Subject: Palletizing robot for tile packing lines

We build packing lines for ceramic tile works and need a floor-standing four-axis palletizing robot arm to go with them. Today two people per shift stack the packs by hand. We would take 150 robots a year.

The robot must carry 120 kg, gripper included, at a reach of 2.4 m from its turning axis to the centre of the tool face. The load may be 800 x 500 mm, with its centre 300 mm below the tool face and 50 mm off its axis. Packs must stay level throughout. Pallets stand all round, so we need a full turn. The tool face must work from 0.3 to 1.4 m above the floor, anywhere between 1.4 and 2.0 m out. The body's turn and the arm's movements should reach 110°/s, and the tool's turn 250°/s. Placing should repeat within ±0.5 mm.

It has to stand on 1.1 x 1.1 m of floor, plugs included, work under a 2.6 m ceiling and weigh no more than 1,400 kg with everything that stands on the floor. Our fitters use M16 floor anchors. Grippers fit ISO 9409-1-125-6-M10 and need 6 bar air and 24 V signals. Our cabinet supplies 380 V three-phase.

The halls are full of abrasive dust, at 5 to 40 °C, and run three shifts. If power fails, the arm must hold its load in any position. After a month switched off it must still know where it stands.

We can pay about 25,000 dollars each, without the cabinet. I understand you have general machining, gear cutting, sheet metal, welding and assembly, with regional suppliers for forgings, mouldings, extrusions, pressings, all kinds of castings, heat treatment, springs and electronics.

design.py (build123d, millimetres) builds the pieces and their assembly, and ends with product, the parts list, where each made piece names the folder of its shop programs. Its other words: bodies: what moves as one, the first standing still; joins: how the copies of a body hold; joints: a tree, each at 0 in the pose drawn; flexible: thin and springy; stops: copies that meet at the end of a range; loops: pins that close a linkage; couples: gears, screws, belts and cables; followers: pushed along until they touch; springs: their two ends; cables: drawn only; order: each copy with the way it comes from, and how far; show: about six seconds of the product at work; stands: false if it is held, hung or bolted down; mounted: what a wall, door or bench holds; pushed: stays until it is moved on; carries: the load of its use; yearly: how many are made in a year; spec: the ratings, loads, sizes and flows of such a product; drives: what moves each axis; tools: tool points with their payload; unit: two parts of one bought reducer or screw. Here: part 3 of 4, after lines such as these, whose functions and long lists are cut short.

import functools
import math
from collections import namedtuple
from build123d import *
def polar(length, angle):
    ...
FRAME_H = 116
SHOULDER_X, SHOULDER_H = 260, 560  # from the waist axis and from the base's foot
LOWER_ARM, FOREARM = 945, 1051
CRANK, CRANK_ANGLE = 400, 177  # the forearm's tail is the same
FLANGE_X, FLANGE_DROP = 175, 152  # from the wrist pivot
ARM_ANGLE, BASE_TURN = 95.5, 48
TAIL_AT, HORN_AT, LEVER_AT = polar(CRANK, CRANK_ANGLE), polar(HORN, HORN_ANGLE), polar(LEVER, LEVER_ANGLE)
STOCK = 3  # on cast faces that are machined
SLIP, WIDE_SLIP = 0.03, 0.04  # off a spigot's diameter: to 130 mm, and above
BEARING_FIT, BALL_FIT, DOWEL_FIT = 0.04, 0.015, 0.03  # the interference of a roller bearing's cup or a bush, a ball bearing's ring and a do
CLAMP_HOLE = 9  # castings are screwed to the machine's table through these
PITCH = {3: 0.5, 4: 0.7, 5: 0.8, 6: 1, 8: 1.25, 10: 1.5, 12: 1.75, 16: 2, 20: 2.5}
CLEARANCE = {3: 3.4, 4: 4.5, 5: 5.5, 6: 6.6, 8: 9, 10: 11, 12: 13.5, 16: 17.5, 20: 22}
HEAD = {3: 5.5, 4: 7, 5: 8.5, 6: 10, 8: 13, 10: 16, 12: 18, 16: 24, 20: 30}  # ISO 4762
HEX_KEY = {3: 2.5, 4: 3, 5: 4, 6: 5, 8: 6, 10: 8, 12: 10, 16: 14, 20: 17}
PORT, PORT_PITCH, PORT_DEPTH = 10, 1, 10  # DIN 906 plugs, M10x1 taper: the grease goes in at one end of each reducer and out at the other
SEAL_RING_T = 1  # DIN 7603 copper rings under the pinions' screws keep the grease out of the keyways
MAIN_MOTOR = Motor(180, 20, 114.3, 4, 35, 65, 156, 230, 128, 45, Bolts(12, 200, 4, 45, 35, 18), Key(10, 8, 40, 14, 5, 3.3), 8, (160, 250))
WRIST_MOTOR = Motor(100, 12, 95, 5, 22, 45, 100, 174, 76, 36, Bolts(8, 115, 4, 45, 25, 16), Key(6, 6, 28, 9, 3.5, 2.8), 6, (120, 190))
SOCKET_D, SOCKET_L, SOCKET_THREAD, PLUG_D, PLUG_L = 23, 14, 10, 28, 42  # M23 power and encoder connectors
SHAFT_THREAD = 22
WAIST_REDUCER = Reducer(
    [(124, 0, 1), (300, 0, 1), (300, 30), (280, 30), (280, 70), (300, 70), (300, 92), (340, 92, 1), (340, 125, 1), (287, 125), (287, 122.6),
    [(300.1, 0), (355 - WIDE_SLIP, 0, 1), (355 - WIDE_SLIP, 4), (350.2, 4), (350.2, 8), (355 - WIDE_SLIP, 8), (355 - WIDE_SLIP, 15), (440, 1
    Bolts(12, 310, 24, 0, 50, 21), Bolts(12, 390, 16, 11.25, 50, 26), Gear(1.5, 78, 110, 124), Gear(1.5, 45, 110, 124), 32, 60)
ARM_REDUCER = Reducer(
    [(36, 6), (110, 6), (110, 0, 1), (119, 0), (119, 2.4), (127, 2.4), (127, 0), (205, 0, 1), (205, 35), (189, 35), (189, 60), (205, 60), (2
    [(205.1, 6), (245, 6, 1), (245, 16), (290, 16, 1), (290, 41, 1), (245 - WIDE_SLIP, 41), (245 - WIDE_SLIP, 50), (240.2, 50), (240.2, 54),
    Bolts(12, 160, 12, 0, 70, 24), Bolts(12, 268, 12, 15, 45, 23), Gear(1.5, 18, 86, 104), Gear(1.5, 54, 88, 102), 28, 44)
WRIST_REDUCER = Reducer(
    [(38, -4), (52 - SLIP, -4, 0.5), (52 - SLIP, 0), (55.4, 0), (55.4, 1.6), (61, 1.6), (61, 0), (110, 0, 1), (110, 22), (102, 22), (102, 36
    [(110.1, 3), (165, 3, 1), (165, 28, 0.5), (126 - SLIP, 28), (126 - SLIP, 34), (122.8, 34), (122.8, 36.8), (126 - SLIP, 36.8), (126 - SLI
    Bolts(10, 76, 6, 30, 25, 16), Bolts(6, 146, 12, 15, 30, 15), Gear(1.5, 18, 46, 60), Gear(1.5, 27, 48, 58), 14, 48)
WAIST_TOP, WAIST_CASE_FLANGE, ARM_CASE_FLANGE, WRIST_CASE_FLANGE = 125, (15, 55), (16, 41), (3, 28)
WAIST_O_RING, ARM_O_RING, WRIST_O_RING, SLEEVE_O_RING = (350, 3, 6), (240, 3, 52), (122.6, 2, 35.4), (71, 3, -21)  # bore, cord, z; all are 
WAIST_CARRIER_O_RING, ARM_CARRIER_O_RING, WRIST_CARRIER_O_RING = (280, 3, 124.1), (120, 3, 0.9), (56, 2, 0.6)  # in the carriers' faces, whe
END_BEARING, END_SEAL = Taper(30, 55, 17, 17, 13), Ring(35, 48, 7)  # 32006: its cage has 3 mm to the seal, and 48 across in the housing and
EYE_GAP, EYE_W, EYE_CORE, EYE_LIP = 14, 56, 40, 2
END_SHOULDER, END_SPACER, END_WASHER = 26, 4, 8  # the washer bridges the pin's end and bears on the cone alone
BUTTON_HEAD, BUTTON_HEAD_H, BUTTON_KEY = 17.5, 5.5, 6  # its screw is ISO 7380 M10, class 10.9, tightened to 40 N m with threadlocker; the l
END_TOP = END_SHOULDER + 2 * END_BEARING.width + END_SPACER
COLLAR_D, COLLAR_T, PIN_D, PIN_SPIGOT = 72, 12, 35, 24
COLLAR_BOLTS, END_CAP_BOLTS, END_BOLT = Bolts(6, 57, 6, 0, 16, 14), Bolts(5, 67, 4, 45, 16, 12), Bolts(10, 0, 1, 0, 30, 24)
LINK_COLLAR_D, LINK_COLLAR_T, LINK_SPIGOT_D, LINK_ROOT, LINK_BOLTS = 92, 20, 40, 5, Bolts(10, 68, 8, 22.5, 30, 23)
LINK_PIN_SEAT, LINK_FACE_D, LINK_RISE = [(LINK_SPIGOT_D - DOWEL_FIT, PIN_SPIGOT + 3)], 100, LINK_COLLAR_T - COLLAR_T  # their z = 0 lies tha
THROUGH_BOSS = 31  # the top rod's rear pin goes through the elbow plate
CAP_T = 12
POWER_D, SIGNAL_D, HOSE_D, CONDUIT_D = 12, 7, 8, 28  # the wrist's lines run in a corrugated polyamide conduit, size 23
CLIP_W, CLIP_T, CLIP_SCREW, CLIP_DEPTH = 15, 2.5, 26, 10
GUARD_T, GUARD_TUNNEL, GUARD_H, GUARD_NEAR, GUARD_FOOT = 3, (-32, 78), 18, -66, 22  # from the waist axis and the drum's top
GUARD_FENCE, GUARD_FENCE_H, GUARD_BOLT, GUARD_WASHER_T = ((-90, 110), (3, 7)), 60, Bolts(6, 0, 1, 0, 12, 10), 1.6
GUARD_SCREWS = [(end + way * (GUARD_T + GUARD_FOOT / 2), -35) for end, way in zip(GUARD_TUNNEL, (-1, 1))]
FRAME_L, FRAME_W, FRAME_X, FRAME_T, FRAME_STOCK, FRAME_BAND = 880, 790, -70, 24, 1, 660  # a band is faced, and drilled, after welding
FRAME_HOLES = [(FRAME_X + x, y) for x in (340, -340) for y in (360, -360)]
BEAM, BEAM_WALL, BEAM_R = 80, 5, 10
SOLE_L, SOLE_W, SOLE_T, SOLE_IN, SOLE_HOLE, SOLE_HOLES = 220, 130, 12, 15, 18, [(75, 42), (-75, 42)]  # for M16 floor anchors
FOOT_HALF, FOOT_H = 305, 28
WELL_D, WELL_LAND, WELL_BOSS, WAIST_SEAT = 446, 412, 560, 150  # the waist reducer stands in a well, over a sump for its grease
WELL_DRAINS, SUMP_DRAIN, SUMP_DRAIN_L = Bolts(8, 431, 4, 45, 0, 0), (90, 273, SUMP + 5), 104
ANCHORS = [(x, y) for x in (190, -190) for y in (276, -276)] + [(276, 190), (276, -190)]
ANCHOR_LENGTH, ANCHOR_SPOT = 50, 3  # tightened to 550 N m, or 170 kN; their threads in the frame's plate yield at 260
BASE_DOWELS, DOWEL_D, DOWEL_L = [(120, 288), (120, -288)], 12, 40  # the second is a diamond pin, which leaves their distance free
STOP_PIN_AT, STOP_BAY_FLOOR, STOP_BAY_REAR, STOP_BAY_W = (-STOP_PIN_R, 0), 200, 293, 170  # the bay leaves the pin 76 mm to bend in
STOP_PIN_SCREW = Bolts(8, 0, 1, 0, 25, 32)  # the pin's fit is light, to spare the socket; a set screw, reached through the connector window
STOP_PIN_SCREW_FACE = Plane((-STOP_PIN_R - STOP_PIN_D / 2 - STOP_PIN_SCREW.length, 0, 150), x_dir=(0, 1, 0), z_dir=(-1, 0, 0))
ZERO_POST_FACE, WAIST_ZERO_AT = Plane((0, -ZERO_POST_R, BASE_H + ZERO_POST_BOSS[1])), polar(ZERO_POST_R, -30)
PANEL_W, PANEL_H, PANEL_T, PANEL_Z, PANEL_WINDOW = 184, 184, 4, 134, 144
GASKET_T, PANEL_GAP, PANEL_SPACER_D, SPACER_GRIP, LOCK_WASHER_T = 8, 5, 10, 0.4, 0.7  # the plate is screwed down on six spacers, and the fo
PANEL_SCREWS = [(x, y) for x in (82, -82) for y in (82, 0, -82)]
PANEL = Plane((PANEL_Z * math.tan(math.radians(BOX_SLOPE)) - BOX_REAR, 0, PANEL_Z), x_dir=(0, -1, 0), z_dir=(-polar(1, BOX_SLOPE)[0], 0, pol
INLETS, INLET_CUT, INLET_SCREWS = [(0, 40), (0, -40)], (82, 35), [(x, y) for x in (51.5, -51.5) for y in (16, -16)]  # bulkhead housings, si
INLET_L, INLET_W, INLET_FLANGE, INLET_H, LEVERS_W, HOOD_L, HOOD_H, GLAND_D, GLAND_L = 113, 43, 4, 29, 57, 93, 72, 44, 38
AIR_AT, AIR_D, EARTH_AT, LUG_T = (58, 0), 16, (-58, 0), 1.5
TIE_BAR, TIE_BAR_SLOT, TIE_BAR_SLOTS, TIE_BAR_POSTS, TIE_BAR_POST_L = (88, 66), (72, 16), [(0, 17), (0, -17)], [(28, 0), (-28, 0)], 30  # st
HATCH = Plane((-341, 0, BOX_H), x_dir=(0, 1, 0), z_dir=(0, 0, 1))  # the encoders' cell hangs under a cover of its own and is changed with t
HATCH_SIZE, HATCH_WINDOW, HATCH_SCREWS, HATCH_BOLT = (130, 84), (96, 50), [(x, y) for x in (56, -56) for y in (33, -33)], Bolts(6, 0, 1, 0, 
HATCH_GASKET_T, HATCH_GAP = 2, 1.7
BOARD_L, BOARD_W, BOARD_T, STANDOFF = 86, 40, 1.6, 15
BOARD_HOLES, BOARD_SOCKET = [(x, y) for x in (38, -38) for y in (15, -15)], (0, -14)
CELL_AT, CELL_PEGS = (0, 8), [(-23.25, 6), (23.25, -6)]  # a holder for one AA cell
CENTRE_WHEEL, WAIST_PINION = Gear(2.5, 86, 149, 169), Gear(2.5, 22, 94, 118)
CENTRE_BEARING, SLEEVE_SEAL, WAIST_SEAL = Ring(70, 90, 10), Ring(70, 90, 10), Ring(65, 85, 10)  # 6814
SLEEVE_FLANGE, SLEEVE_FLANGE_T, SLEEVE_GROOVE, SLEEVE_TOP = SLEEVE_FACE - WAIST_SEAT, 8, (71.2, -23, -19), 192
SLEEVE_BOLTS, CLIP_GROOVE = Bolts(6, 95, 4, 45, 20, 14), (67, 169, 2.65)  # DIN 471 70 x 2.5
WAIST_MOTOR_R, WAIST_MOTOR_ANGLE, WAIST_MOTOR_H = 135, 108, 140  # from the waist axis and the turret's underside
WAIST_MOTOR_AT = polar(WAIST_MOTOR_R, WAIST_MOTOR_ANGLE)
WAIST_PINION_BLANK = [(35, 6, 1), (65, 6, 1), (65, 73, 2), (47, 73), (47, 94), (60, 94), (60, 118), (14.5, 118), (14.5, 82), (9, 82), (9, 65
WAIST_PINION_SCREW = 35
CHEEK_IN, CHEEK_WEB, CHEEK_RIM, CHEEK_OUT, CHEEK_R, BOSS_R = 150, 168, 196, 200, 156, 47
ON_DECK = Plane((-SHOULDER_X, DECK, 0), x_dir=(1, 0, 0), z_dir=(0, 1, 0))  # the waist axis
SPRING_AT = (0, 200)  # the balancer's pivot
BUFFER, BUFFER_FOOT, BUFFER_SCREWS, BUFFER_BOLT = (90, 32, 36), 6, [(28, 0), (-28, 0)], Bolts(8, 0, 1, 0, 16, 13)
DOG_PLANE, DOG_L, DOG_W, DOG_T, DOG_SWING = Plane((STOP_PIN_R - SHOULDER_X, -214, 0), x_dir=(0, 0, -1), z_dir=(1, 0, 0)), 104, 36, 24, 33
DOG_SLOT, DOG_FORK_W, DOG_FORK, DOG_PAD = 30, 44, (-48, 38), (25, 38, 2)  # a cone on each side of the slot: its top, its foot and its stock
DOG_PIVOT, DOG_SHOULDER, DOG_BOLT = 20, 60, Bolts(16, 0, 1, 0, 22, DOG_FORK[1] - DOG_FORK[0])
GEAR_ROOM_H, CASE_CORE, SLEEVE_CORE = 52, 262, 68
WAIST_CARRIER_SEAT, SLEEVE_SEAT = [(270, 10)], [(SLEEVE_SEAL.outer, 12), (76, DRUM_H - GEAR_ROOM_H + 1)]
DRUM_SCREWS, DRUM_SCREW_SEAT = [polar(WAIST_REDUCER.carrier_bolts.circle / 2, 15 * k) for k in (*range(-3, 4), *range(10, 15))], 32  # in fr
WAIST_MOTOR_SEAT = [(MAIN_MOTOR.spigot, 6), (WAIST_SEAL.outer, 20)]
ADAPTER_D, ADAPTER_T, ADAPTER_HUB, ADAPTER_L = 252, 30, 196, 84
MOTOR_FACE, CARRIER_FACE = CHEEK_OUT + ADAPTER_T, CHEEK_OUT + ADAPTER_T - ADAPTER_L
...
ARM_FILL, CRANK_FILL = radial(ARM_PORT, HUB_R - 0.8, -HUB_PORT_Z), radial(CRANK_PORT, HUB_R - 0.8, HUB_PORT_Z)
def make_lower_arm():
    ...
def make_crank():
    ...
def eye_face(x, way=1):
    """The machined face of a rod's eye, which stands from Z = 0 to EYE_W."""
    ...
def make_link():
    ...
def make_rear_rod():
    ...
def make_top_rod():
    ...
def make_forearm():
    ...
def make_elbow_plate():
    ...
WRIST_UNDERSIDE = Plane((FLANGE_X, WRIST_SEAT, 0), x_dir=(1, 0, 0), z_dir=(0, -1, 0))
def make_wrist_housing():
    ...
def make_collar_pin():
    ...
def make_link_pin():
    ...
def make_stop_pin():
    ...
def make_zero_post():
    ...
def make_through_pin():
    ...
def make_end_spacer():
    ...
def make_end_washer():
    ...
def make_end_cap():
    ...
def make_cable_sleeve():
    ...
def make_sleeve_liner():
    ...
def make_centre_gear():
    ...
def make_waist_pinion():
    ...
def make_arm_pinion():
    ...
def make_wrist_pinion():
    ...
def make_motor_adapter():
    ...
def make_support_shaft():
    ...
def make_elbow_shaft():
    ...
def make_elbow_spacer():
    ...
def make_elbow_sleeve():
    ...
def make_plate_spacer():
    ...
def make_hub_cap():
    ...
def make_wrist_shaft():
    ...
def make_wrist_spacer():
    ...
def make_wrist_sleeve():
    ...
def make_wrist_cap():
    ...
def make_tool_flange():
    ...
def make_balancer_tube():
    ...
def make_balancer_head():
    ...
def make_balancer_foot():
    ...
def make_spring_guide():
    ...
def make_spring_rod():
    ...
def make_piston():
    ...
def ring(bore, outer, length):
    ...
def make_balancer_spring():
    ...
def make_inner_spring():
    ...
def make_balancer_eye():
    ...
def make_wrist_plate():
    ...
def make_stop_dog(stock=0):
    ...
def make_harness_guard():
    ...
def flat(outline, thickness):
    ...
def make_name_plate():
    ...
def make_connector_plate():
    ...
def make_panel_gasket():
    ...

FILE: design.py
def make_tie_bar():
    with BuildPart() as bar:
        with BuildSketch():
            RectangleRounded(*TIE_BAR, 8)
            with Locations(*TIE_BAR_SLOTS):
                RectangleRounded(*TIE_BAR_SLOT, 4, mode=Mode.SUBTRACT)
            with Locations(*TIE_BAR_POSTS):
                Circle(CLEARANCE[4] / 2, mode=Mode.SUBTRACT)
        extrude(amount=PANEL_T)
    return bar.part


def hatch_outline():
    with BuildSketch() as outline:
        RectangleRounded(*HATCH_SIZE, 8)
        with Locations(*HATCH_SCREWS):
            Circle(CLEARANCE[HATCH_BOLT.size] / 2, mode=Mode.SUBTRACT)
    return outline.sketch


def make_hatch_cover():
    with BuildPart() as cover:
        with BuildSketch():
            add(hatch_outline())
            with Locations(*BOARD_HOLES):
                Circle(CLEARANCE[3] / 2, mode=Mode.SUBTRACT)
        extrude(amount=PANEL_T)
    return cover.part


def make_hatch_gasket():
    with BuildPart() as gasket:
        with BuildSketch():
            add(hatch_outline())
            RectangleRounded(*HATCH_WINDOW, 8, mode=Mode.SUBTRACT)
        extrude(amount=HATCH_GASKET_T)
    return gasket.part


def make_battery_board():
    with BuildPart() as board:
        with BuildSketch():
            Rectangle(BOARD_L, BOARD_W)
            with Locations(*BOARD_HOLES):
                Circle(1.6, mode=Mode.SUBTRACT)
            with Locations(CELL_AT), Locations(*CELL_PEGS):
                Circle(1.3, mode=Mode.SUBTRACT)
        extrude(amount=BOARD_T)
    return board.part


def frame_blank():
    return flat(oblong(about(FRAME_X, FRAME_L), about(0, FRAME_W), 10), FRAME_T + FRAME_STOCK)


def make_frame_plate():
    with BuildPart() as plate:
        add(frame_blank())
        with BuildSketch(Plane.XY.offset(FRAME_T)):
            Rectangle(2 * FRAME_L, FRAME_BAND)
        extrude(amount=FRAME_STOCK, mode=Mode.SUBTRACT)
        for points, d in [(ANCHORS, 20), (BASE_DOWELS, DOWEL_D - DOWEL_FIT), (FRAME_HOLES, CLAMP_HOLE)]:
            with Locations(*points):
                Hole(d / 2)
    return plate.part


def frame_beam(length):
    with BuildPart() as beam:
        with BuildSketch(Plane.YZ):
            RectangleRounded(BEAM, BEAM, BEAM_R)
            RectangleRounded(BEAM - 2 * BEAM_WALL, BEAM - 2 * BEAM_WALL, BEAM_R - BEAM_WALL, mode=Mode.SUBTRACT)
        extrude(amount=length / 2, both=True)
    return beam.part


def make_side_beam():
    return frame_beam(FRAME_L)


def make_cross_beam():
    return frame_beam(FRAME_W - 2 * BEAM)


def make_sole():
    with BuildPart() as sole:
        with BuildSketch():
            RectangleRounded(SOLE_L, SOLE_W, 10)
            with Locations(*SOLE_HOLES):
                Circle(SOLE_HOLE / 2, mode=Mode.SUBTRACT)
        extrude(amount=SOLE_T)
    return sole.part


# ---- Bought pieces

def hexagon(across, low, high):
    return prism(Face(Wire.make_polygon([polar(across / math.sqrt(3), 60 * k) for k in range(6)])), low, high)


def bored(solid, d):
    return solid.cut(prism(disc((0, 0), d / 2), -400, 400))

@functools.cache
def cap_screw(size, length):
    return spun([(0, -length), (size, -length, size / 20), (size, 0), (HEAD[size], 0), (HEAD[size], size, size / 10), (0, size)]).cut(hexagon(HEX_KEY[size], 0.45 * size, size))


def button_screw(size, length):
    with BuildPart() as button:
        with BuildSketch(Plane.XZ):
            with BuildLine():
                side = Polyline((0.7 * BUTTON_KEY, BUTTON_HEAD_H), (0, BUTTON_HEAD_H), (0, -length), (size / 2, -length), (size / 2, 0), (BUTTON_HEAD / 2, 0), (BUTTON_HEAD / 2, 0.8))
                RadiusArc(side @ 0, side @ 1, size)
            make_face()
        revolve(axis=Axis.Z)
        chamfer(button.faces().sort_by(Axis.Z)[0].edges(), size / 20)
        add(hexagon(BUTTON_KEY, 0.4 * BUTTON_HEAD_H, BUTTON_HEAD_H), mode=Mode.SUBTRACT)
    return button.part


def set_screw(size, length):
    return spun([(0, -length), (size, -length, PITCH[size] / 2), (size, 0), (0, 0)]).cut(hexagon(size / 2, -size / 2, 0))


def dowel(d, length):
    return spun([(0, 0), (d, 0, d / 10), (d, length, d / 10), (0, length)])


def diamond_pin():
    """Its upper half keeps two lands on X."""
    return dowel(DOWEL_D, DOWEL_L).cut(*[prism(Face(Wire.make_polygon([(-8, 0), (0, way * 4.5), (8, 0), (8, way * 8), (-8, way * 8)])).translate((0, way * 0.4, 0)), FRAME_T - 2, DOWEL_L) for way in (1, -1)])


def adapter_dowel():
    """Its round shank is pressed in up to z = 0; the head keeps two lands on Y, and is relieved along X."""
    half, land = PIN_DOWEL_L / 2, DIAMOND_LAND / 2
    edge = math.sqrt((DIAMOND_HEAD / 2) ** 2 - land ** 2)
    pin = spun([(0, -half), (PIN_DOWEL, -half, PIN_DOWEL / 10), (PIN_DOWEL, 0), (DIAMOND_HEAD, 0), (DIAMOND_HEAD, half, PIN_DOWEL / 10), (0, half)])
    relief = Face(Wire.make_polygon([(land, edge), (DIAMOND_WAIST / 2, 0), (land, -edge), (land, -PIN_DOWEL), (PIN_DOWEL, -PIN_DOWEL), (PIN_DOWEL, PIN_DOWEL), (land, PIN_DOWEL)]))
    return pin.cut(*[prism(relief, 0, half).rotate(Axis.Z, turn) for turn in (0, 180)])


def shoulder_screw():
    """ISO 7379, with its head on z = 0."""
    end = -DOG_SHOULDER - DOG_BOLT.length
    return spun([(0, end), (DOG_BOLT.size, end, 1), (DOG_BOLT.size, -DOG_SHOULDER), (DOG_PIVOT - 0.05, -DOG_SHOULDER), (DOG_PIVOT - 0.05, 0), (30, 0), (30, 14, 1), (0, 14)]).cut(hexagon(10, 6, 14))


def buffer():
    """Polyurethane, bonded to a steel foot that its screws bear on."""
    length, width, height = BUFFER
    with BuildPart() as block:
        extrude(oblong(about(0, length), about(0, width), 3), height)
        chamfer(block.faces().sort_by(Axis.Z)[-1].edges(), 1)
        with Locations(*[(*at, height) for at in BUFFER_SCREWS]):
            add(screw_hole(BUFFER_BOLT.size, height, height - BUFFER_FOOT), mode=Mode.SUBTRACT)
    return block.part


def o_ring(bore, cord, z):
    return Solid.make_torus((bore + cord) / 2, cord / 2).translate((0, 0, z))


def raceway(bearing, z):
    return bearing.bore + 0.61 * (bearing.outer - bearing.bore) + z / 2


def bearing_cup(bearing):
    """Its back lies on z = 0."""
    return spun([(raceway(bearing, 0), 0), (bearing.outer, 0, 0.8), (bearing.outer, bearing.cup), (raceway(bearing, bearing.cup), bearing.cup)])


def bearing_cone(bearing):
    """With its rollers as one ring"""
    front, back, rib = bearing.width - bearing.cone, bearing.width, lambda share: bearing.bore + share * (bearing.outer - bearing.bore)
    return spun([(bearing.bore, front, 1), (rib(0.27), front), (rib(0.27), front + 2), (raceway(bearing, front + 2) - 0.08, front + 2), (raceway(bearing, back - 3.5) - 0.08, back - 3.5),
                 (rib(0.48), back - 3.5), (rib(0.48), back), (bearing.bore, back, 1)])


def ball_track(bearing, play):
    return Solid.make_torus((bearing.bore + bearing.outer) / 4, 0.15 * (bearing.outer - bearing.bore) + play).translate((0, 0, bearing.width / 2))


def outer_ring(bearing):
    inner = bearing.outer - 0.3 * (bearing.outer - bearing.bore)
    return spun([(inner, 0), (bearing.outer, 0, 0.6), (bearing.outer, bearing.width, 0.6), (inner, bearing.width)]).cut(ball_track(bearing, 0.04))


def inner_ring(bearing):
    """With its balls as one ring"""
    outer = bearing.bore + 0.3 * (bearing.outer - bearing.bore)
    return spun([(bearing.bore, 0, 0.6), (outer, 0), (outer, bearing.width), (bearing.bore, bearing.width, 0.6)]).fuse(ball_track(bearing, 0))


def lip_seal(seal):
    """DIN 3760 A, with its air side on z = 0."""
    shares = [(0.93, 0), (1, 0.1), (1, 0.9), (0.93, 1), (0.74, 1), (0.72, 0.28), (0.32, 0.28), (0.36, 0.9), (0.2, 0.92), (0, 0.72), (0.2, 0.28), (0.22, 0)]
    return spun([(seal.bore + across * (seal.outer - seal.bore), along * seal.width) for across, along in shares])


def rod_wiper():
    """In a steel case, with its back on z = 0 and its lip toward +Z."""
    bore, outer, width = ROD_WIPER
    tip = width + WIPER_LIP
    return spun([(bore + 3, 0), (outer, 0, 0.5), (outer, width), (bore + 5, width), (bore + 2, tip), (bore, tip), (bore, tip - 1), (bore + 3, 4)])


def motor_section(motor, side):
    """A square with its corners hollowed for the flange's screws."""
    return oblong(about(0, side), about(0, side), 6).cut(*[disc(at, 1.4 * motor.bolts.size) for at in places(motor.bolts)]).face()


def motor_sockets(motor):
    """The mouths of the power socket and the encoder's."""
    return [Location(Plane((0, -side / 2 - SOCKET_L, -z), x_dir=(1, 0, 0), z_dir=(0, -1, 0))) for side, z in zip((motor.body, motor.cap), motor.sockets)]


def motor_housing(motor):
    room, journal = 0.88 * motor.body, motor.shaft + 0.06
    with BuildPart() as housing:
        extrude(oblong(about(0, motor.flange), about(0, motor.flange), motor.flange / 9), -motor.plate)
        add(spun([(0, 0), (motor.spigot - SLIP, 0), (motor.spigot - SLIP, motor.spigot_h, 0.5), (0, motor.spigot_h)]))
        add([prism(motor_section(motor, motor.body - 6), -motor.length, -motor.plate), drafted(oblong(about(0, motor.cap), about(0, motor.cap), motor.cap / 6), -motor.length, -motor.length - motor.cap_l, 5, 0)])
        add([prism(motor_section(motor, motor.body), -motor.length * end, -motor.length * start) for start, end in [(0.08, 0.2), (0.21, 0.6), (0.61, 1)]])
        add([mouth * spun([(0, -SOCKET_L - 1), (SOCKET_D, -SOCKET_L - 1), (SOCKET_D, 0, 0.6), (0, 0)]) for mouth in motor_sockets(motor)])
        add(screw_circle(motor.bolts, motor.plate), mode=Mode.SUBTRACT)
        rear = [(room, 12 - motor.length), (journal, 12 - motor.length), (journal, -motor.length), (0.8 * motor.cap, -motor.length), (0.8 * motor.cap, 4 - motor.length - motor.cap_l), (0, 4 - motor.length - motor.cap_l)]
        add(spun([(0, motor.spigot_h), (journal, motor.spigot_h), (journal, -motor.plate), (room, -motor.plate), *rear]), mode=Mode.SUBTRACT)
    return housing.part


def motor_winding(motor):
    room, gap, start, end = 0.88 * motor.body, 0.5 * motor.body + 1, -0.17 * motor.length, -0.62 * motor.length
    return spun([(gap, start), (gap + 8, start), (gap + 8, start + 10, 3), (room - 12, start + 10, 3), (room - 12, start), (room, start), (room, end), (room - 12, end), (room - 12, end - 10, 3), (gap + 8, end - 10, 3), (gap + 8, end), (gap, end)])


def motor_brake(motor):
    return spun([(motor.shaft + 13, 12 - motor.length), (0.78 * motor.body, 12 - motor.length), (0.78 * motor.body, -0.76 * motor.length, 2), (motor.shaft + 13, -0.76 * motor.length)])


def motor_encoder(motor):
    return spun([(10.1, -motor.length), (48, -motor.length), (48, 8 - motor.length - motor.cap_l, 1), (0, 8 - motor.length - motor.cap_l), (0, -motor.length - 16), (10.1, -motor.length - 16)])


def motor_key(motor):
    key = motor.key
    with BuildPart() as piece:
        with BuildSketch(Plane.YZ.offset(motor.shaft / 2 - key.shaft_depth)), Locations((0, key.start + key.length / 2)):
            SlotOverall(key.length, key.width, rotation=90)
        extrude(amount=key.height)
    return piece.part


def motor_rotor(motor):
    core, collar, start, end = 0.5 * motor.body, motor.shaft + 12, -0.17 * motor.length, -0.62 * motor.length
    shaft = spun([(0, -motor.length - 15), (10, -motor.length - 15), (10, 1 - motor.length), (motor.shaft, 1 - motor.length), (motor.shaft, 12.05 - motor.length), (collar, 12.05 - motor.length), (collar, end), (core, end), (core, start),
                  (collar, start), (collar, -motor.plate - 0.05), (motor.shaft, -motor.plate - 0.05), (motor.shaft, motor.shaft_l, 1), (0, motor.shaft_l)])
    return shaft.cut(motor_key(motor), tap_hole(motor.end_screw, SHAFT_THREAD).translate((0, 0, motor.shaft_l)))


def motor_plug():
    """It screws onto a socket whose mouth lies on z = 0."""
    return spun([(0, 0), (SOCKET_D, 0), (SOCKET_D, -SOCKET_THREAD), (PLUG_D, -SOCKET_THREAD, 1), (PLUG_D, 6, 1), (PLUG_D - 4, 6), (PLUG_D - 4, 22), (PLUG_D - 8, PLUG_L - SOCKET_THREAD), (0, PLUG_L - SOCKET_THREAD)])


def meshed(driver, driven, way):
    """The angle of a gear that lies in the direction way from its driver."""
    return way + 180 + (180 + way * driver.teeth) / driven.teeth


def crankshafts(reducer):
    offset = reducer.pinion.module * (reducer.pinion.teeth + reducer.spur.teeth) / 2
    return [Pos(*polar(offset, way)) * Rot(0, 0, meshed(reducer.pinion, reducer.spur, way)) for way in (0, 120, 240)]


def crank_journal(reducer, play=0):
    d, top = reducer.journal + play, reducer.spur.start
    return spun([(0, 8 - play), (d, 8 - play), (d, 0.35 * top - play), (d + 6, 0.35 * top - play), (d + 6, 0.75 * top + play), (d, 0.75 * top + play), (d, top), (0, top)])


def reducer_crankshaft(reducer):
    return crank_journal(reducer).fuse(toothed(reducer.spur))


def reducer_carrier(reducer, face=face_at((0, 0), 0, -1), more=()):
    return spun(reducer.carrier).cut(*[at * crank_journal(reducer, 0.06) for at in crankshafts(reducer)], *[face * hole for hole in tap_circle(reducer.carrier_bolts)], *more)


def reducer_case(reducer, flange, sunk=0, way=-1):
    """way is the side of its flange that the screws' heads lie on."""
    return spun(reducer.case).cut(*[face_at((0, 0), flange[way > 0], way) * hole for hole in screw_circle(reducer.case_bolts, flange[1] - flange[0], sunk)])


def circlip():
    inner, lug = CLIP_GROOVE[0] / 2, 8
    with BuildPart() as clip:
        with BuildSketch():
            with Locations((0, 1.3)):
                Circle(inner + 5.3)
            with Locations((0, -inner - lug / 2 + 1)):
                Rectangle(20, lug + 2)
                Rectangle(lug, 2 * lug, mode=Mode.SUBTRACT)
                with GridLocations(14, 1, 2, 1):
                    Circle(1.5, mode=Mode.SUBTRACT)
            Circle(inner, mode=Mode.SUBTRACT)
        extrude(amount=2.5)
    return clip.part


def locknut():
    with BuildPart() as nut:
        add(spun([(LOCKNUT.bore, 0), (LOCKNUT.outer, 0, 3), (LOCKNUT.outer, LOCKNUT.width, 0.5), (LOCKNUT.bore, LOCKNUT.width)]))
        with PolarLocations(LOCKNUT.outer / 2, 4):
            Box(5, 6, 3 * LOCKNUT.width, mode=Mode.SUBTRACT)
    return nut.part


def nylon_nut():
    return bored(hexagon(30, 0, 18).fuse(spun([(0, 18), (28, 18), (28, 24, 2), (0, 24)])), STUD.size)


def screw_plug():
    return spun([(0, -8), (PORT, -8, 0.7), (PORT, 0, 0.3), (0, 0)]).cut(hexagon(5, -4, 0))


def inlet():
    """A bulkhead housing, size 16B, with its insert and its two locking levers."""
    with BuildPart() as housing:
        with BuildSketch():
            RectangleRounded(INLET_L, INLET_W, 4)
            with Locations(*INLET_SCREWS):
                Circle(CLEARANCE[4] / 2, mode=Mode.SUBTRACT)
        extrude(amount=INLET_FLANGE)
        add([prism(oblong(about(0, HOOD_L), about(0, INLET_W - 4), 4), 0, INLET_H), prism(oblong(about(0, INLET_CUT[0] - 4), about(0, INLET_CUT[1] - 2), 2), -12, 0)])
        add(prism(oblong(about(0, INLET_CUT[0]), about(0, INLET_CUT[1] - 4), 2), INLET_H - 12, INLET_H), mode=Mode.SUBTRACT)
        with BuildSketch(Plane.XZ.shift_origin((HOOD_L / 2, 0, INLET_H))):
            Polygon((-1, -22), (4.6, -22), (4.6, 15), (3.6, 15), (2.4, 11), (2.4, 10.1), (3.1, 10.1), (3.1, -18), (-1, -18), align=None)
        mirror(extrude(amount=10, both=True), Plane.YZ)
        for way in (1, -1):
            add([Plane.XZ * prism(belt([(way * 22, 16, 8), (way * 38, INLET_H + 8, 7)]), side * (LEVERS_W / 2 - 1) - 1, side * (LEVERS_W / 2 - 1) + 1) for side in (1, -1)])
            add([Plane.XZ * prism(disc((way * 22, 16), 4), *sorted([side * (INLET_W / 2 - 3), side * (LEVERS_W / 2 - 1)])) for side in (1, -1)])
    return housing.part


def hood():
    """The top-entry hood of a cable from the cabinet, with its insert and gland."""
    with BuildPart() as piece:
        add(drafted(oblong(about(0, HOOD_L), about(0, INLET_W), 10), 0, HOOD_H, 3, 0))
        add(prism(oblong(about(0, INLET_CUT[0] - 0.1), about(0, INLET_CUT[1] - 4.1), 2), -11, 0))
        add(prism(oblong(about(0, HOOD_L + 6), about(0, 14), 1), 5, 10))
        add([Plane.XZ * prism(disc((way * 36, 8), 3.5), *about(0, LEVERS_W - 5)) for way in (1, -1)])
        add([hexagon(GLAND_D, HOOD_H, HOOD_H + 8), spun([(0, HOOD_H), (GLAND_D - 2, HOOD_H), (GLAND_D - 2, HOOD_H + GLAND_L, 4), (0, HOOD_H + GLAND_L)])])
    return piece.part


def air_union():
    """A push-in bulkhead union for 8 mm tube, with its shoulder on z = 0."""
    return bored(spun([(0, -20), (AIR_D, -20, 1), (AIR_D, 0), (14, 0), (14, 16, 1), (0, 16)]).fuse(hexagon(19, 0, 6)), 8)


def user_socket():
    """An M12 panel socket, with its shoulder on z = 0."""
    return spun([(0, -20), (AIR_D, -20, 1), (AIR_D, 0), (15, 0), (15, 13, 0.5), (11, 13), (11, 5), (8, 5), (8, 12), (0, 12)]).fuse(hexagon(19, 0, 4))


def harness_clip():
    middle = CONDUIT_D / 2 + CLIP_T - 0.5
    with BuildPart() as clip:
        with BuildSketch(Plane.XZ):
            Rectangle(CLIP_SCREW + 7, CLIP_T, align=Align.MIN)
            with Locations((0, middle + 0.6)):
                Circle(middle)
                Circle(CONDUIT_D / 2, mode=Mode.SUBTRACT)
        extrude(amount=CLIP_W / 2, both=True)
        with Locations((CLIP_SCREW, 0)):
            Hole(CLEARANCE[6] / 2)
    return clip.part


def cable_lug():
    return bored(prism(belt([(0, 0, 6), (14, 0, 3)]), 0, LUG_T), 6.4).fuse(Plane((12, 0, 3), z_dir=(1, 0, 0)) * spun([(0, 0), (5.8, 0), (5.8, 14), (0, 14)]))


# ---- Where everything stands

def link_frame(at, angle, w=0):
    return Location(Plane((at.X, -w, at.Y), x_dir=(polar(1, angle)[0], 0, polar(1, angle)[1]), z_dir=(0, -1, 0)))


def on(frame, z, way=1, at=(0, 0)):
    return frame * face_at(at, z, way).location


def screws(faces, bolts, sunk=0):
    return [face * Pos(*at, -sunk) * cap_screw(bolts.size, bolts.length) for face in faces for at in places(bolts)]


SHOULDER = Vector(SHOULDER_X, FRAME_H + SHOULDER_H)
ELBOW = SHOULDER + Vector(*polar(LOWER_ARM, ARM_ANGLE))
WRIST = ELBOW + Vector(FOREARM, 0)
AT_FLOOR = Rot(0, 0, BASE_TURN)
AT_BASE = AT_FLOOR * Pos(0, 0, FRAME_H)
AT_PANEL = AT_BASE * PANEL.location * Pos(0, 0, PANEL_GAP)
AT_TURRET, AT_ARM, AT_CRANK = [link_frame(SHOULDER, angle) for angle in (0, ARM_ANGLE, CRANK_ANGLE)]
AT_ELBOW, AT_FORK, AT_WRIST = link_frame(ELBOW, 0), link_frame(ELBOW, ARM_ANGLE), link_frame(WRIST, 0)
AT_LINK = link_frame(SHOULDER + Vector(*TAIL_AT), ARM_ANGLE, LINK_SEAT + LINK_RISE + EYE_GAP)
AT_REAR_ROD = link_frame(SHOULDER + Vector(*HORN_AT), ARM_ANGLE, CHEEK_OUT + EYE_GAP)
AT_TOP_ROD = link_frame(ELBOW + Vector(*LEVER_AT), 0, WRIST_HALF + EYE_GAP)
AT_DOG, AT_GUARD = AT_TURRET * DOG_PLANE.location, AT_TURRET * DRUM_TOP.location
AT_HATCH = AT_BASE * HATCH.location * Pos(0, 0, HATCH_GAP)
BUFFERS = [frame * face.location for frame, faces in [(AT_TURRET, STOP_FACES), (AT_ARM, FOLD_STOPS)] for face in faces]
SPRING_ANGLE = math.degrees(math.atan2(SPRING_SPAN.Y, SPRING_SPAN.X))
AT_EYES = [on(link_frame(at, angle), -CHEEK_OUT - EYE_GAP, -1) for at, angle in [(SHOULDER + Vector(*SPRING_AT), SPRING_ANGLE + 180), (ELBOW, SPRING_ANGLE)]]
AT_BALANCER = AT_EYES[1] * NECK_FACE.location * Pos(0, 0, -NECK)
AT_PISTON = on(AT_BALANCER, PISTON_AT)
AT_JACKS = [on(AT_BALANCER, NECK, -1, at) for at in places(JACKS)]

# The eight rod ends: link at crank and tail, rear rod at horn and plate, top rod at the wrist, balancer at the turret, top rod at the plate, balancer at the elbow
PINS = [on(AT_CRANK, LINK_SEAT + LINK_RISE, 1, (CRANK, 0)), on(AT_ELBOW, LINK_SEAT + LINK_RISE, 1, TAIL_AT), on(AT_TURRET, CHEEK_OUT, 1, HORN_AT), on(AT_ELBOW, CHEEK_OUT, 1, HORN_AT),
        on(AT_WRIST, WRIST_HALF, 1, LEVER_AT), on(AT_TURRET, -CHEEK_OUT, -1, SPRING_AT), on(AT_ELBOW, CHEEK_OUT - THROUGH_BOSS, -1, LEVER_AT), on(AT_FORK, -CHEEK_OUT, -1)]
PIN_BODIES = ["crank", "forearm", "turret", "elbow plate", "wrist", "turret", "elbow plate", "lower arm"]
EYE_BODIES = ["link", "link", "rear rod", "rear rod", "top rod", "spring rod", "top rod", "balancer"]
EYES = [frame * eye_face(x, way).location for frame, x, way in [(AT_LINK, 0, 1), (AT_LINK, LOWER_ARM, 1), (AT_REAR_ROD, 0, 1), (AT_REAR_ROD, LOWER_ARM, 1), (AT_TOP_ROD, FOREARM, 1), (AT_EYES[0], 0, 1), (AT_TOP_ROD, 0, -1), (AT_EYES[1], 0, 1)]]
END_BEARINGS = [on(pin, z, way) for pin in PINS for z, way in [(END_SHOULDER, 1), (END_TOP, -1)]]
ELBOW_BEARINGS = [on(AT_ELBOW, way * ELBOW_SHOULDER, way) for way in (-1, 1)]
PLATE_BEARINGS = [on(AT_ELBOW, PLATE_FIRST + PLATE_BEARING.width, -1), on(AT_ELBOW, PLATE_LAST - PLATE_BEARING.width)]
WRIST_BEARINGS = [on(AT_WRIST, way * (WRIST_BACK - WRIST_BEARING.width), way) for way in (-1, 1)]

# The drives of waist, shoulder and elbow, and the flange's
WAIST_CASE, WAIST_CARRIER = on(AT_BASE, WAIST_SEAT), Pos(0, 0, FRAME_H + WAIST_SEAT)
AT_DECK = AT_TURRET * ON_DECK.location
WAIST_MOTOR = on(AT_DECK, WAIST_MOTOR_H, -1, WAIST_MOTOR_AT)
MOTORS = [WAIST_MOTOR * Rot(0, 0, -WAIST_MOTOR_ANGLE), on(AT_TURRET, -MOTOR_FACE), on(AT_TURRET, MOTOR_FACE, -1) * Rot(0, 0, 180)]
ROTORS = [WAIST_MOTOR * Rot(0, 0, -meshed(CENTRE_WHEEL, WAIST_PINION, WAIST_MOTOR_ANGLE)), *MOTORS[1:]]
ARM_CARRIERS, ARM_CASES = [on(motor, ADAPTER_L) for motor in MOTORS[1:]], [on(AT_ARM, -CARRIER_FACE), on(AT_CRANK, CARRIER_FACE, -1)]
FLANGE_MOTOR = AT_WRIST * WRIST_UNDERSIDE.location
FLANGE_STATOR = FLANGE_MOTOR * Rot(0, 0, 90)  # its plugs point forward, away from the forearm
AT_WRIST_PLATE, FLANGE_CARRIER, AT_FLANGE = on(FLANGE_MOTOR, 0, -1), on(FLANGE_MOTOR, WRIST_PLATE[2]), on(FLANGE_MOTOR, FLANGE_DROP + WRIST_SEAT, -1)
CRANKSHAFTS = [[carrier * at for at in crankshafts(reducer)] for carrier, reducer in zip([WAIST_CARRIER, *ARM_CARRIERS, FLANGE_CARRIER], [WAIST_REDUCER, ARM_REDUCER, ARM_REDUCER, WRIST_REDUCER])]
CENTRE_BEARINGS = [on(WAIST_CARRIER, z) for z in (WAIST_REDUCER.pinion.start, CENTRE_WHEEL.end - CENTRE_BEARING.width)]
PLUGS = [frame * mouth for frame, motor in zip([*MOTORS, FLANGE_STATOR], [MAIN_MOTOR] * 3 + [WRIST_MOTOR]) for mouth in motor_sockets(motor)]
GREASE_PORTS = [(body, frame * port.location) for body, frame, port in [("turret", AT_TURRET, DRUM_PORT), ("base", AT_BASE, radial(*SUMP_DRAIN)), ("lower arm", AT_ARM, ARM_FILL), ("turret", MOTORS[1], radial(*ADAPTER_DRAIN)),
                                                                        ("crank", AT_CRANK, CRANK_FILL), ("turret", MOTORS[2], radial(*ADAPTER_DRAIN)), ("tool flange", AT_FLANGE, TOOL_PORT), ("wrist", AT_WRIST_PLATE, WRIST_VENT)]]
CLIPS = [(body, frame * face.location) for body, frame in [("turret", AT_TURRET), ("lower arm", AT_ARM), ("forearm", AT_ELBOW), ("wrist", AT_WRIST)] for face in CLIP_SEATS[body]]
UNIONS = [on(AT_PANEL, PANEL_T, 1, AIR_AT), on(AT_WRIST, 2 - WRIST_HALF, -1, WRIST_AIR)]
AT_SOCKET = on(AT_WRIST, 2 - WRIST_HALF, -1, WRIST_SOCKET)
AT_INLETS = [on(AT_PANEL, PANEL_T, 1, at) for at in INLETS]
STANDOFFS = [on(AT_HATCH, 0, -1, at) for at in BOARD_HOLES]
TIE_POSTS = [on(AT_PANEL, 0, -1, at) for at in TIE_BAR_POSTS]
PINION_SCREWS = [on(rotor, blank[-6][1] + SEAL_RING_T) for rotor, blank in zip([*ROTORS, FLANGE_MOTOR], [WAIST_PINION_BLANK, ARM_PINION_BLANK, ARM_PINION_BLANK, WRIST_PINION_BLANK])]
AT_BOARD = on(AT_HATCH, -STANDOFF, -1)


if __name__ == "__main__":
    link_pin, collar_pin, end_cap, end_spacer, end_washer, adapter, arm_pinion, eye = make_link_pin(), make_collar_pin(), make_end_cap(), make_end_spacer(), make_end_washer(), make_motor_adapter(), make_arm_pinion(), make_balancer_eye()
    side_beam, cross_beam, sole = make_side_beam(), make_cross_beam(), make_sole()
    copies_of = lambda piece, frames: [frame * piece for frame in frames]
    assembly = Compound(children=[
        AT_BASE * make_base(),  # Base-1
        AT_TURRET * make_turret(),  # Turret-1
        AT_ARM * make_lower_arm(),  # Lower arm-1
        AT_CRANK * make_crank(),  # Crank-1
        AT_LINK * make_link(),  # Link-1
        AT_ELBOW * make_forearm(),  # Forearm-1
        AT_ELBOW * make_elbow_plate(),  # Elbow plate-1
        AT_REAR_ROD * make_rear_rod(),  # Rear rod-1
        AT_TOP_ROD * make_top_rod(),  # Top rod-1
        AT_WRIST * make_wrist_housing(),  # Wrist housing-1
        AT_ARM * NAME_PLATE_ON.location * make_name_plate(),  # Name plate-1
        on(AT_BASE, -FRAME_T) * make_frame_plate(),  # Frame plate-1
        *[AT_FLOOR * Pos(FRAME_X, way * (FRAME_W - BEAM) / 2, SOLE_T + BEAM / 2) * side_beam for way in (1, -1)],  # Side beam
        *[AT_FLOOR * Pos(FRAME_X + way * (FRAME_L - BEAM) / 2, 0, SOLE_T + BEAM / 2) * Rot(0, 0, 90) * cross_beam for way in (1, -1)],  # Cross beam
        *[AT_FLOOR * Pos(FRAME_X, 0) * Rot(0, 0, turn) * Pos(way * (FRAME_L - SOLE_L) / 2, FRAME_W / 2 - SOLE_IN) * sole for turn in (0, 180) for way in (1, -1)],  # Sole
        *[on(AT_BASE, FOOT_H - ANCHOR_SPOT, 1, at) * cap_screw(20, ANCHOR_LENGTH) for at in ANCHORS],  # Base bolt
        on(AT_BASE, 2 - FRAME_T, 1, BASE_DOWELS[0]) * dowel(DOWEL_D, DOWEL_L),  # Base dowel-1
        on(AT_BASE, 2 - FRAME_T, 1, BASE_DOWELS[1]) * diamond_pin(),  # Diamond pin-1
        on(AT_BASE, 0, 1, STOP_PIN_AT) * make_stop_pin(),  # Stop pin-1

        AT_BASE * STOP_PIN_SCREW_FACE.location * set_screw(STOP_PIN_SCREW.size, STOP_PIN_SCREW.length),  # Stop pin screw-1
        AT_BASE * ZERO_POST_FACE.location * make_zero_post(),  # Zero post-1
        on(AT_DOG, -DOG_T / 2) * make_stop_dog(),  # Stop dog-1
        on(AT_DOG, DOG_FORK[1]) * shoulder_screw(),  # Dog screw-1
        AT_GUARD * make_harness_guard(),  # Harness guard-1
        *copies_of(ring(6.4, 12, GUARD_WASHER_T), [on(AT_GUARD, GUARD_T, 1, at) for at in GUARD_SCREWS]),  # Guard washer
        *[on(AT_GUARD, GUARD_T + GUARD_WASHER_T, 1, at) * cap_screw(GUARD_BOLT.size, GUARD_BOLT.length) for at in GUARD_SCREWS],  # Guard screw

        on(AT_PANEL, -(PANEL_GAP + GASKET_T) / 2) * make_panel_gasket(),  # Panel gasket-1
        *copies_of(ring(6.4, PANEL_SPACER_D, PANEL_GAP), [on(AT_PANEL, 0, -1, at) for at in PANEL_SCREWS]),  # Panel spacer
        AT_PANEL * make_connector_plate(),  # Connector plate-1
        *[on(AT_PANEL, PANEL_T + LOCK_WASHER_T, 1, at) * cap_screw(6, 20) for at in PANEL_SCREWS],  # Panel screw
        *copies_of(inlet(), AT_INLETS),  # Inlet
        *[on(frame, INLET_FLANGE, 1, at) * cap_screw(4, 8) for frame in AT_INLETS for at in INLET_SCREWS],  # Inlet screw
        *copies_of(hood(), [on(frame, INLET_H) for frame in AT_INLETS]),  # Cable hood
        *copies_of(air_union(), UNIONS),  # Air union
        AT_SOCKET * user_socket(),  # User socket-1
        *copies_of(bored(hexagon(19, 0, 2.8), AIR_D), [on(AT_PANEL, 0, -1, AIR_AT), *[on(AT_WRIST, -WRIST_IN, 1, at) for at in (WRIST_AIR, WRIST_SOCKET)]]),  # Air union nut
        *copies_of(harness_clip(), [frame for _, frame in CLIPS]),  # Harness clip
        *[on(frame, CLIP_T, 1, (CLIP_SCREW, 0)) * cap_screw(6, 10) for _, frame in CLIPS],  # Clip screw
        on(AT_PANEL, -LOCK_WASHER_T, -1, EARTH_AT) * Rot(0, 0, -90) * cable_lug(),  # Earth lug-1
        *copies_of(ring(6.4, 11, LOCK_WASHER_T), [*[on(AT_PANEL, PANEL_T, 1, at) for at in PANEL_SCREWS], on(AT_PANEL, 0, -1, EARTH_AT)]),  # Earth lock washer
        on(AT_PANEL, -LOCK_WASHER_T - LUG_T, -1, EARTH_AT) * cap_screw(6, 16),  # Earth stud-1
        on(AT_PANEL, PANEL_T, 1, EARTH_AT) * bored(hexagon(10, 0, 5.2), 6),  # Earth nut-1
        *copies_of(ring(4, 8, TIE_BAR_POST_L), TIE_POSTS),  # Tie bar post
        on(AT_PANEL, -TIE_BAR_POST_L, -1) * make_tie_bar(),  # Tie bar-1
        *[on(frame, z, way) * cap_screw(4, 10) for z, way in [(-PANEL_T, -1), (TIE_BAR_POST_L + PANEL_T, 1)] for frame in TIE_POSTS],  # Tie bar screw
        on(AT_HATCH, -(HATCH_GAP + HATCH_GASKET_T) / 2) * make_hatch_gasket(),  # Hatch gasket-1
        AT_HATCH * make_hatch_cover(),  # Hatch cover-1
        *[on(AT_HATCH, PANEL_T, 1, at) * cap_screw(HATCH_BOLT.size, HATCH_BOLT.length) for at in HATCH_SCREWS],  # Hatch screw
        *copies_of(ring(3, 6, STANDOFF), STANDOFFS),  # Standoff
        AT_BOARD * make_battery_board(),  # Battery board-1
        *[on(frame, z, way) * cap_screw(3, 8) for z, way in [(-PANEL_T, -1), (STANDOFF + BOARD_T, 1)] for frame in STANDOFFS],  # Board screw

        WAIST_CARRIER * reducer_carrier(WAIST_REDUCER, face_at((0, 0), WAIST_TOP)),  # Waist reducer carrier-1
        WAIST_CASE * reducer_case(WAIST_REDUCER, WAIST_CASE_FLANGE, sink(12), 1),  # Waist reducer case-1
        *copies_of(reducer_crankshaft(WAIST_REDUCER), CRANKSHAFTS[0]),  # Waist reducer crankshaft
        WAIST_CASE * o_ring(*WAIST_O_RING),  # Waist O-ring-1
        WAIST_CARRIER * o_ring(*WAIST_CARRIER_O_RING),  # Waist carrier O-ring-1
        *[on(AT_DECK, DRUM_SCREW_SEAT, 1, at) * cap_screw(12, WAIST_REDUCER.carrier_bolts.length) for at in DRUM_SCREWS],  # Waist carrier screw
        *screws([on(WAIST_CASE, WAIST_CASE_FLANGE[1])], WAIST_REDUCER.case_bolts, sink(12)),  # Waist case screw
        WAIST_CASE * make_cable_sleeve(),  # Cable sleeve-1
        WAIST_CASE * o_ring(*SLEEVE_O_RING),  # Sleeve O-ring-1
        WAIST_CASE * make_sleeve_liner(),  # Sleeve liner-1
        *screws([on(WAIST_CASE, SLEEVE_FLANGE + SLEEVE_FLANGE_T)], SLEEVE_BOLTS),  # Sleeve screw
        WAIST_CARRIER * make_centre_gear(),  # Centre gear-1
        *copies_of(outer_ring(CENTRE_BEARING), CENTRE_BEARINGS),  # Centre bearing outer ring
        *copies_of(inner_ring(CENTRE_BEARING), CENTRE_BEARINGS),  # Centre bearing inner ring
        on(WAIST_CARRIER, CLIP_GROOVE[1]) * circlip(),  # Circlip-1
        on(AT_DECK, GEAR_ROOM_H + SLEEVE_SEAT[0][1], -1) * lip_seal(SLEEVE_SEAL),  # Sleeve seal-1
        on(MOTORS[0], WAIST_MOTOR_SEAT[1][1] - WAIST_SEAL.width) * lip_seal(WAIST_SEAL),  # Waist pinion seal-1
        ROTORS[0] * make_waist_pinion(),  # Waist pinion-1
        PINION_SCREWS[0] * cap_screw(8, WAIST_PINION_SCREW),  # Waist pinion screw-1
        *copies_of(ring(8.2, 12, SEAL_RING_T), [on(frame, 0, -1) for frame in PINION_SCREWS[:3]]),  # Main sealing ring

        *copies_of(motor_housing(MAIN_MOTOR), MOTORS),  # Main motor stator
        *copies_of(motor_winding(MAIN_MOTOR), MOTORS),  # Main motor winding
        *copies_of(motor_brake(MAIN_MOTOR), MOTORS),  # Main motor brake
        *copies_of(motor_encoder(MAIN_MOTOR), MOTORS),  # Main motor encoder
        *copies_of(motor_rotor(MAIN_MOTOR), ROTORS),  # Main motor rotor
        *copies_of(motor_key(MAIN_MOTOR), ROTORS),  # Main key
        *screws([on(frame, -MAIN_MOTOR.plate, -1) for frame in MOTORS], MAIN_MOTOR.bolts),  # Main motor screw
        *copies_of(motor_plug(), PLUGS[0::2]),  # Power plug
        *copies_of(motor_plug(), PLUGS[1::2]),  # Encoder plug

        *copies_of(adapter, MOTORS[1:]),  # Motor adapter
        *copies_of(adapter_dowel(), [frame * Plane((*at, z), x_dir=(*at, 0), z_dir=(0, 0, way)).location for frame in MOTORS[1:] for at, z, way in ADAPTER_DOWEL_SEATS]),  # Adapter dowel
        *screws([on(frame, 0, -1) for frame in MOTORS[1:]], ADAPTER_BOLTS, sink(10)),  # Adapter screw
        *screws([on(frame, 0, -1) for frame in MOTORS[1:]], ARM_REDUCER.carrier_bolts, CARRIER_SINK),  # Arm carrier screw
        *copies_of(lip_seal(PINION_SEAL), [on(frame, ADAPTER[-3][1] - PINION_SEAL.width) for frame in MOTORS[1:]]),  # Arm pinion seal
        *copies_of(arm_pinion, ROTORS[1:]),  # Arm pinion
        *copies_of(cap_screw(8, ARM_PINION_SCREW), PINION_SCREWS[1:3]),  # Arm pinion screw
        *copies_of(reducer_carrier(ARM_REDUCER, more=[face_at(ADAPTER_DOWELS[1], 0, -1) * drilled(PIN_DOWEL + 0.02, DOWEL_DEPTH)]), ARM_CARRIERS),  # Arm reducer carrier
        *copies_of(reducer_case(ARM_REDUCER, ARM_CASE_FLANGE), ARM_CASES),  # Arm reducer case
        *copies_of(reducer_crankshaft(ARM_REDUCER), CRANKSHAFTS[1] + CRANKSHAFTS[2]),  # Arm reducer crankshaft
        *copies_of(o_ring(*ARM_O_RING), ARM_CASES),  # Arm O-ring
        *copies_of(o_ring(*ARM_CARRIER_O_RING), ARM_CARRIERS),  # Arm carrier O-ring
        *screws([on(frame, ARM_CASE_FLANGE[0], -1) for frame in ARM_CASES], ARM_REDUCER.case_bolts),  # Arm case screw
        AT_CRANK * make_support_shaft(),  # Support shaft-1
        *screws([on(AT_CRANK, 0, -1)], SUPPORT_BOLTS, sink(8)),  # Support screw
        on(AT_ARM, -STOCK, -1) * outer_ring(SUPPORT_BEARING),  # Support bearing outer ring-1
        on(AT_ARM, -STOCK, -1) * inner_ring(SUPPORT_BEARING),  # Support bearing inner ring-1
        *copies_of(buffer(), BUFFERS),  # Stop pad
        *[on(frame, BUFFER_FOOT, 1, at) * cap_screw(BUFFER_BOLT.size, BUFFER_BOLT.length) for frame in BUFFERS for at in BUFFER_SCREWS],  # Stop screw
        *copies_of(screw_plug(), [frame for _, frame in GREASE_PORTS]),  # Grease plug

        AT_FORK * make_elbow_shaft(),  # Elbow shaft-1
        *screws([on(AT_FORK, -FORK_OUT - ELBOW_FLANGE_T, -1)], ELBOW_BOLTS),  # Elbow shaft screw
        *copies_of(bearing_cup(ELBOW_BEARING), ELBOW_BEARINGS),  # Elbow bearing outer ring
        *copies_of(bearing_cone(ELBOW_BEARING), ELBOW_BEARINGS),  # Elbow bearing inner ring
        AT_FORK * make_elbow_spacer(),  # Elbow spacer-1
        *copies_of(lip_seal(ELBOW_SEAL), [on(AT_ELBOW, way * (ELBOW_HUB - 1), -way) for way in (-1, 1)]),  # Elbow seal
        AT_FORK * make_elbow_sleeve(),  # Elbow sleeve-1
        *copies_of(bearing_cup(PLATE_BEARING), PLATE_BEARINGS),  # Plate bearing outer ring
        *copies_of(bearing_cone(PLATE_BEARING), PLATE_BEARINGS),  # Plate bearing inner ring
        AT_FORK * make_plate_spacer(),  # Plate spacer-1
        on(AT_ELBOW, PLATE_HUB_IN + 1) * lip_seal(PLATE_SEAL),  # Plate seal-1
        on(AT_FORK, PLATE_LAST) * locknut(),  # Locknut-1
        on(AT_ELBOW, PLATE_HUB_OUT) * make_hub_cap(),  # Hub cap-1
        *screws([on(AT_ELBOW, PLATE_HUB_OUT + CAP_T)], HUB_CAP_BOLTS, sink(6)),  # Hub cap screw

        *copies_of(link_pin, PINS[:2]),  # Link pin
        *screws([on(pin, COLLAR_T) for pin in PINS[:2]], LINK_BOLTS, sink(10)),  # Link pin screw
        *copies_of(collar_pin, PINS[2:6]),  # Rod pin
        PINS[6] * make_through_pin(),  # Through pin-1
        *screws([*[on(pin, COLLAR_T) for pin in PINS[2:6]], on(PINS[6], -THROUGH_BOSS - COLLAR_T, -1)], COLLAR_BOLTS, sink(6)),  # Pin screw
        *copies_of(lip_seal(END_SEAL), [on(pin, EYE_GAP + EYE_LIP) for pin in PINS]),  # Rod end seal
        *copies_of(bearing_cup(END_BEARING), END_BEARINGS),  # Rod end bearing outer ring
        *copies_of(bearing_cone(END_BEARING), END_BEARINGS),  # Rod end bearing inner ring
        *copies_of(end_spacer, [on(pin, END_SHOULDER + END_BEARING.width) for pin in PINS]),  # Rod end spacer
        *copies_of(end_washer, [on(pin, END_TOP) for pin in PINS]),  # Rod end washer
        *copies_of(button_screw(END_BOLT.size, END_BOLT.length), [on(pin, END_TOP + END_WASHER) for pin in PINS]),  # Rod end screw
        *copies_of(end_cap, EYES),  # Rod end cap
        *screws([on(face, CAP_T) for face in EYES], END_CAP_BOLTS, sink(5)),  # Rod end cap screw

        AT_WRIST * make_wrist_shaft(),  # Wrist shaft-1
        *copies_of(bearing_cup(WRIST_BEARING), WRIST_BEARINGS),  # Wrist bearing outer ring
        *copies_of(bearing_cone(WRIST_BEARING), WRIST_BEARINGS),  # Wrist bearing inner ring
        AT_WRIST * make_wrist_spacer(),  # Wrist spacer-1
        *copies_of(lip_seal(WRIST_SEAL), [on(AT_WRIST, way * (WRIST_HUB - 1), -way) for way in (-1, 1)]),  # Wrist seal
        AT_WRIST * make_wrist_sleeve(),  # Wrist sleeve-1
        *screws([on(AT_WRIST, WRIST_SLEEVE[3][1])], WRIST_BOLT),  # Wrist shaft screw
        on(AT_WRIST, WRIST_EAR_OUT) * make_wrist_cap(),  # Wrist cap-1
        *screws([on(AT_WRIST, way * (WRIST_EAR_OUT + CAP_T), way) for way in (-1, 1)], WRIST_EAR_BOLTS, sink(6)),  # Wrist cap screw
        AT_WRIST_PLATE * make_wrist_plate(),  # Wrist plate-1
        *[on(FLANGE_CARRIER, -sink(10), 1, at) * cap_screw(WRIST_PLATE_BOLT.size, WRIST_PLATE_BOLT.length) for at in WRIST_PLATE_SCREWS],  # Wrist plate screw
        *copies_of(dowel(PIN_DOWEL, PIN_DOWEL_L), [on(FLANGE_MOTOR, -12, 1, at) for at in WRIST_PLATE_DOWELS]),  # Wrist dowel
        FLANGE_STATOR * motor_housing(WRIST_MOTOR),  # Wrist motor stator-1
        FLANGE_MOTOR * motor_winding(WRIST_MOTOR),  # Wrist motor winding-1
        FLANGE_MOTOR * motor_brake(WRIST_MOTOR),  # Wrist motor brake-1
        FLANGE_MOTOR * motor_encoder(WRIST_MOTOR),  # Wrist motor encoder-1
        FLANGE_MOTOR * motor_rotor(WRIST_MOTOR),  # Wrist motor rotor-1
        FLANGE_MOTOR * motor_key(WRIST_MOTOR),  # Wrist key-1
        *screws([on(FLANGE_MOTOR, -WRIST_MOTOR.plate, -1)], WRIST_MOTOR.bolts),  # Wrist motor screw
        on(FLANGE_MOTOR, WRIST_MOTOR_SEAT[1][1] - END_SEAL.width) * lip_seal(END_SEAL),  # Wrist pinion seal-1
        FLANGE_MOTOR * make_wrist_pinion(),  # Wrist pinion-1
        PINION_SCREWS[3] * cap_screw(6, WRIST_PINION_SCREW),  # Wrist pinion screw-1
        on(PINION_SCREWS[3], 0, -1) * ring(6.2, 10, SEAL_RING_T),  # Wrist sealing ring-1
        FLANGE_CARRIER * reducer_carrier(WRIST_REDUCER),  # Wrist reducer carrier-1
        FLANGE_CARRIER * reducer_case(WRIST_REDUCER, WRIST_CASE_FLANGE, sink(6)),  # Wrist reducer case-1
        *copies_of(reducer_crankshaft(WRIST_REDUCER), CRANKSHAFTS[3]),  # Wrist reducer crankshaft
        FLANGE_CARRIER * o_ring(*WRIST_O_RING),  # Wrist O-ring-1
        FLANGE_CARRIER * o_ring(*WRIST_CARRIER_O_RING),  # Wrist carrier O-ring-1
        *screws([on(FLANGE_MOTOR, 0, -1)], WRIST_REDUCER.carrier_bolts, WRIST_CARRIER_SINK),  # Wrist carrier screw
        *screws([on(FLANGE_CARRIER, WRIST_CASE_FLANGE[0], -1)], WRIST_REDUCER.case_bolts, sink(6)),  # Wrist case screw
        AT_FLANGE * make_tool_flange(),  # Tool flange-1

        *copies_of(eye, AT_EYES),  # Balancer eye
        AT_BALANCER * make_balancer_head(),  # Balancer head-1
        *copies_of(set_screw(JACKS.size, JACKS.length), [on(frame, JACK_BACK) for frame in AT_JACKS]),  # Jack screw
        *copies_of(bored(hexagon(18, 0, JACK_NUT_H), JACKS.size), AT_JACKS),  # Jack nut
        AT_BALANCER * make_balancer_tube(),  # Balancer tube-1
        AT_BALANCER * make_balancer_foot(),  # Balancer foot-1
        on(AT_BALANCER, SPRING_SEAT - SPIGOT_L) * spun(GUIDE_BUSH),  # Guide bush-1
        on(AT_BALANCER, WIPER_SEAT) * rod_wiper(),  # Rod wiper-1
        AT_PISTON * make_spring_rod(),  # Spring rod-1
        AT_PISTON * make_piston(),  # Piston-1
        on(AT_PISTON, -PISTON_T, -1) * nylon_nut(),  # Piston nut-1
        AT_PISTON * make_balancer_spring(),  # Balancer spring-1
        AT_PISTON * make_spring_guide(),  # Spring guide-1
        on(AT_PISTON, GUIDE_FLANGE) * make_inner_spring(),  # Inner spring-1
    ])


# ---- The product

ORANGE, BLACK, SLATE, GREY = "#e8813f paint", "#202123 paint", "#4a4c52 paint", "#8e9296 paint"
UP, DOWN, NEAR, FAR, FRONT = [0, 0, 1], [0, 0, -1], [0, -1, 0], [0, 1, 0], [1, 0, 0]
AXES, MOTOR_PARTS = ["waist", "shoulder", "elbow", "flange"], ["stator", "winding", "brake", "encoder"]
REDUCERS = [("Waist", 1, WAIST_REDUCER), ("Arm", 1, ARM_REDUCER), ("Arm", 2, ARM_REDUCER), ("Wrist", 1, WRIST_REDUCER)]
MAIN_SERVO = "AC servo motor 180 frame, 380 V 5.5 kW, 26 N m at 2000 rpm, 3000 rpm at most, 24 V brake of 44 N m, absolute encoder, PTC thermal protector"
WRIST_SERVO = "AC servo motor 100 frame, 210 long, 380 V 2 kW, 6.4 N m at 3000 rpm, 5000 rpm at most, 24 V brake of 9.5 N m, absolute encoder, PTC thermal protector"
WAIST_RV, ARM_RV, WRIST_RV = [f"cycloidal RV reducer {size} with main bearings and seal" for size in ("440 mm, hollow, 35.6:1, 3136 N m, 20580 N m of tilt,", "290 mm, 132:1, 3100 N m", "165 mm, 72:1, 410 N m")]


def point(frame, x=0, y=0, z=0):
    return [round(value, 3) for value in (frame * Pos(x, y, z)).position]


def heading(frame, x=0, y=0, z=1):
    return [round(value, 5) for value in ((frame * Pos(x, y, z)).position - frame.position).normalized()]


def names(piece, count=1, group=1):
    """The copies of a piece that come in groups of count."""
    return [f"{piece}-{count * (group - 1) + k}" for k in range(1, count + 1)]


def each(pieces, group=1):
    return [f"{piece}-{group}" for piece in pieces]


def thread(d, pitch, start, end, male=False, at=(0, 0)):
    return {"male": male, "d": d, "pitch": pitch, "from": [*at, start], "to": [*at, end]}


def tapped(bolts, z=0, way=-1):
    """The threads in a face at z that looks along way."""
    return [thread(bolts.size, PITCH[bolts.size], z, z - way * bolts.depth, at=(x, way * y)) for x, y in places(bolts)]


def made(folder, material, finish, *threads):
    return {"folder": folder, "material": material, "finish": finish, **({"threads": list(threads)} if threads else {})}


def bought(name, material, finish, grams, threads=()):
    return {"bought": name, "material": material, "finish": finish, "grams": grams, **({"threads": list(threads)} if threads else {})}


def screw(size, length):
    """Class 12.9; all but the earth's go in with threadlocker, as do the balancer's threads."""
    return {"bought": f"ISO4762 M{size}x{length}", "finish": "blackened steel"}

def bolt(bolts):
    return screw(bolts.size, bolts.length)


def pillar(size, length, grams):
    return bought(f"aluminium round spacer M{size} x {length}, threaded, outside {2 * size}", "aluminium", "aluminium", grams, [thread(size, PITCH[size], z, length / 2) for z in (0, length)])


def seal(size, grams, rubber="NBR"):
    """The pinions' seals run in grease at the motors' speed, and are FKM."""
    return bought(f"rotary shaft seal {size.bore} x {size.outer} x {size.width}, type A, {rubber.lower()}", f"rubber {rubber}", "black rubber", grams)
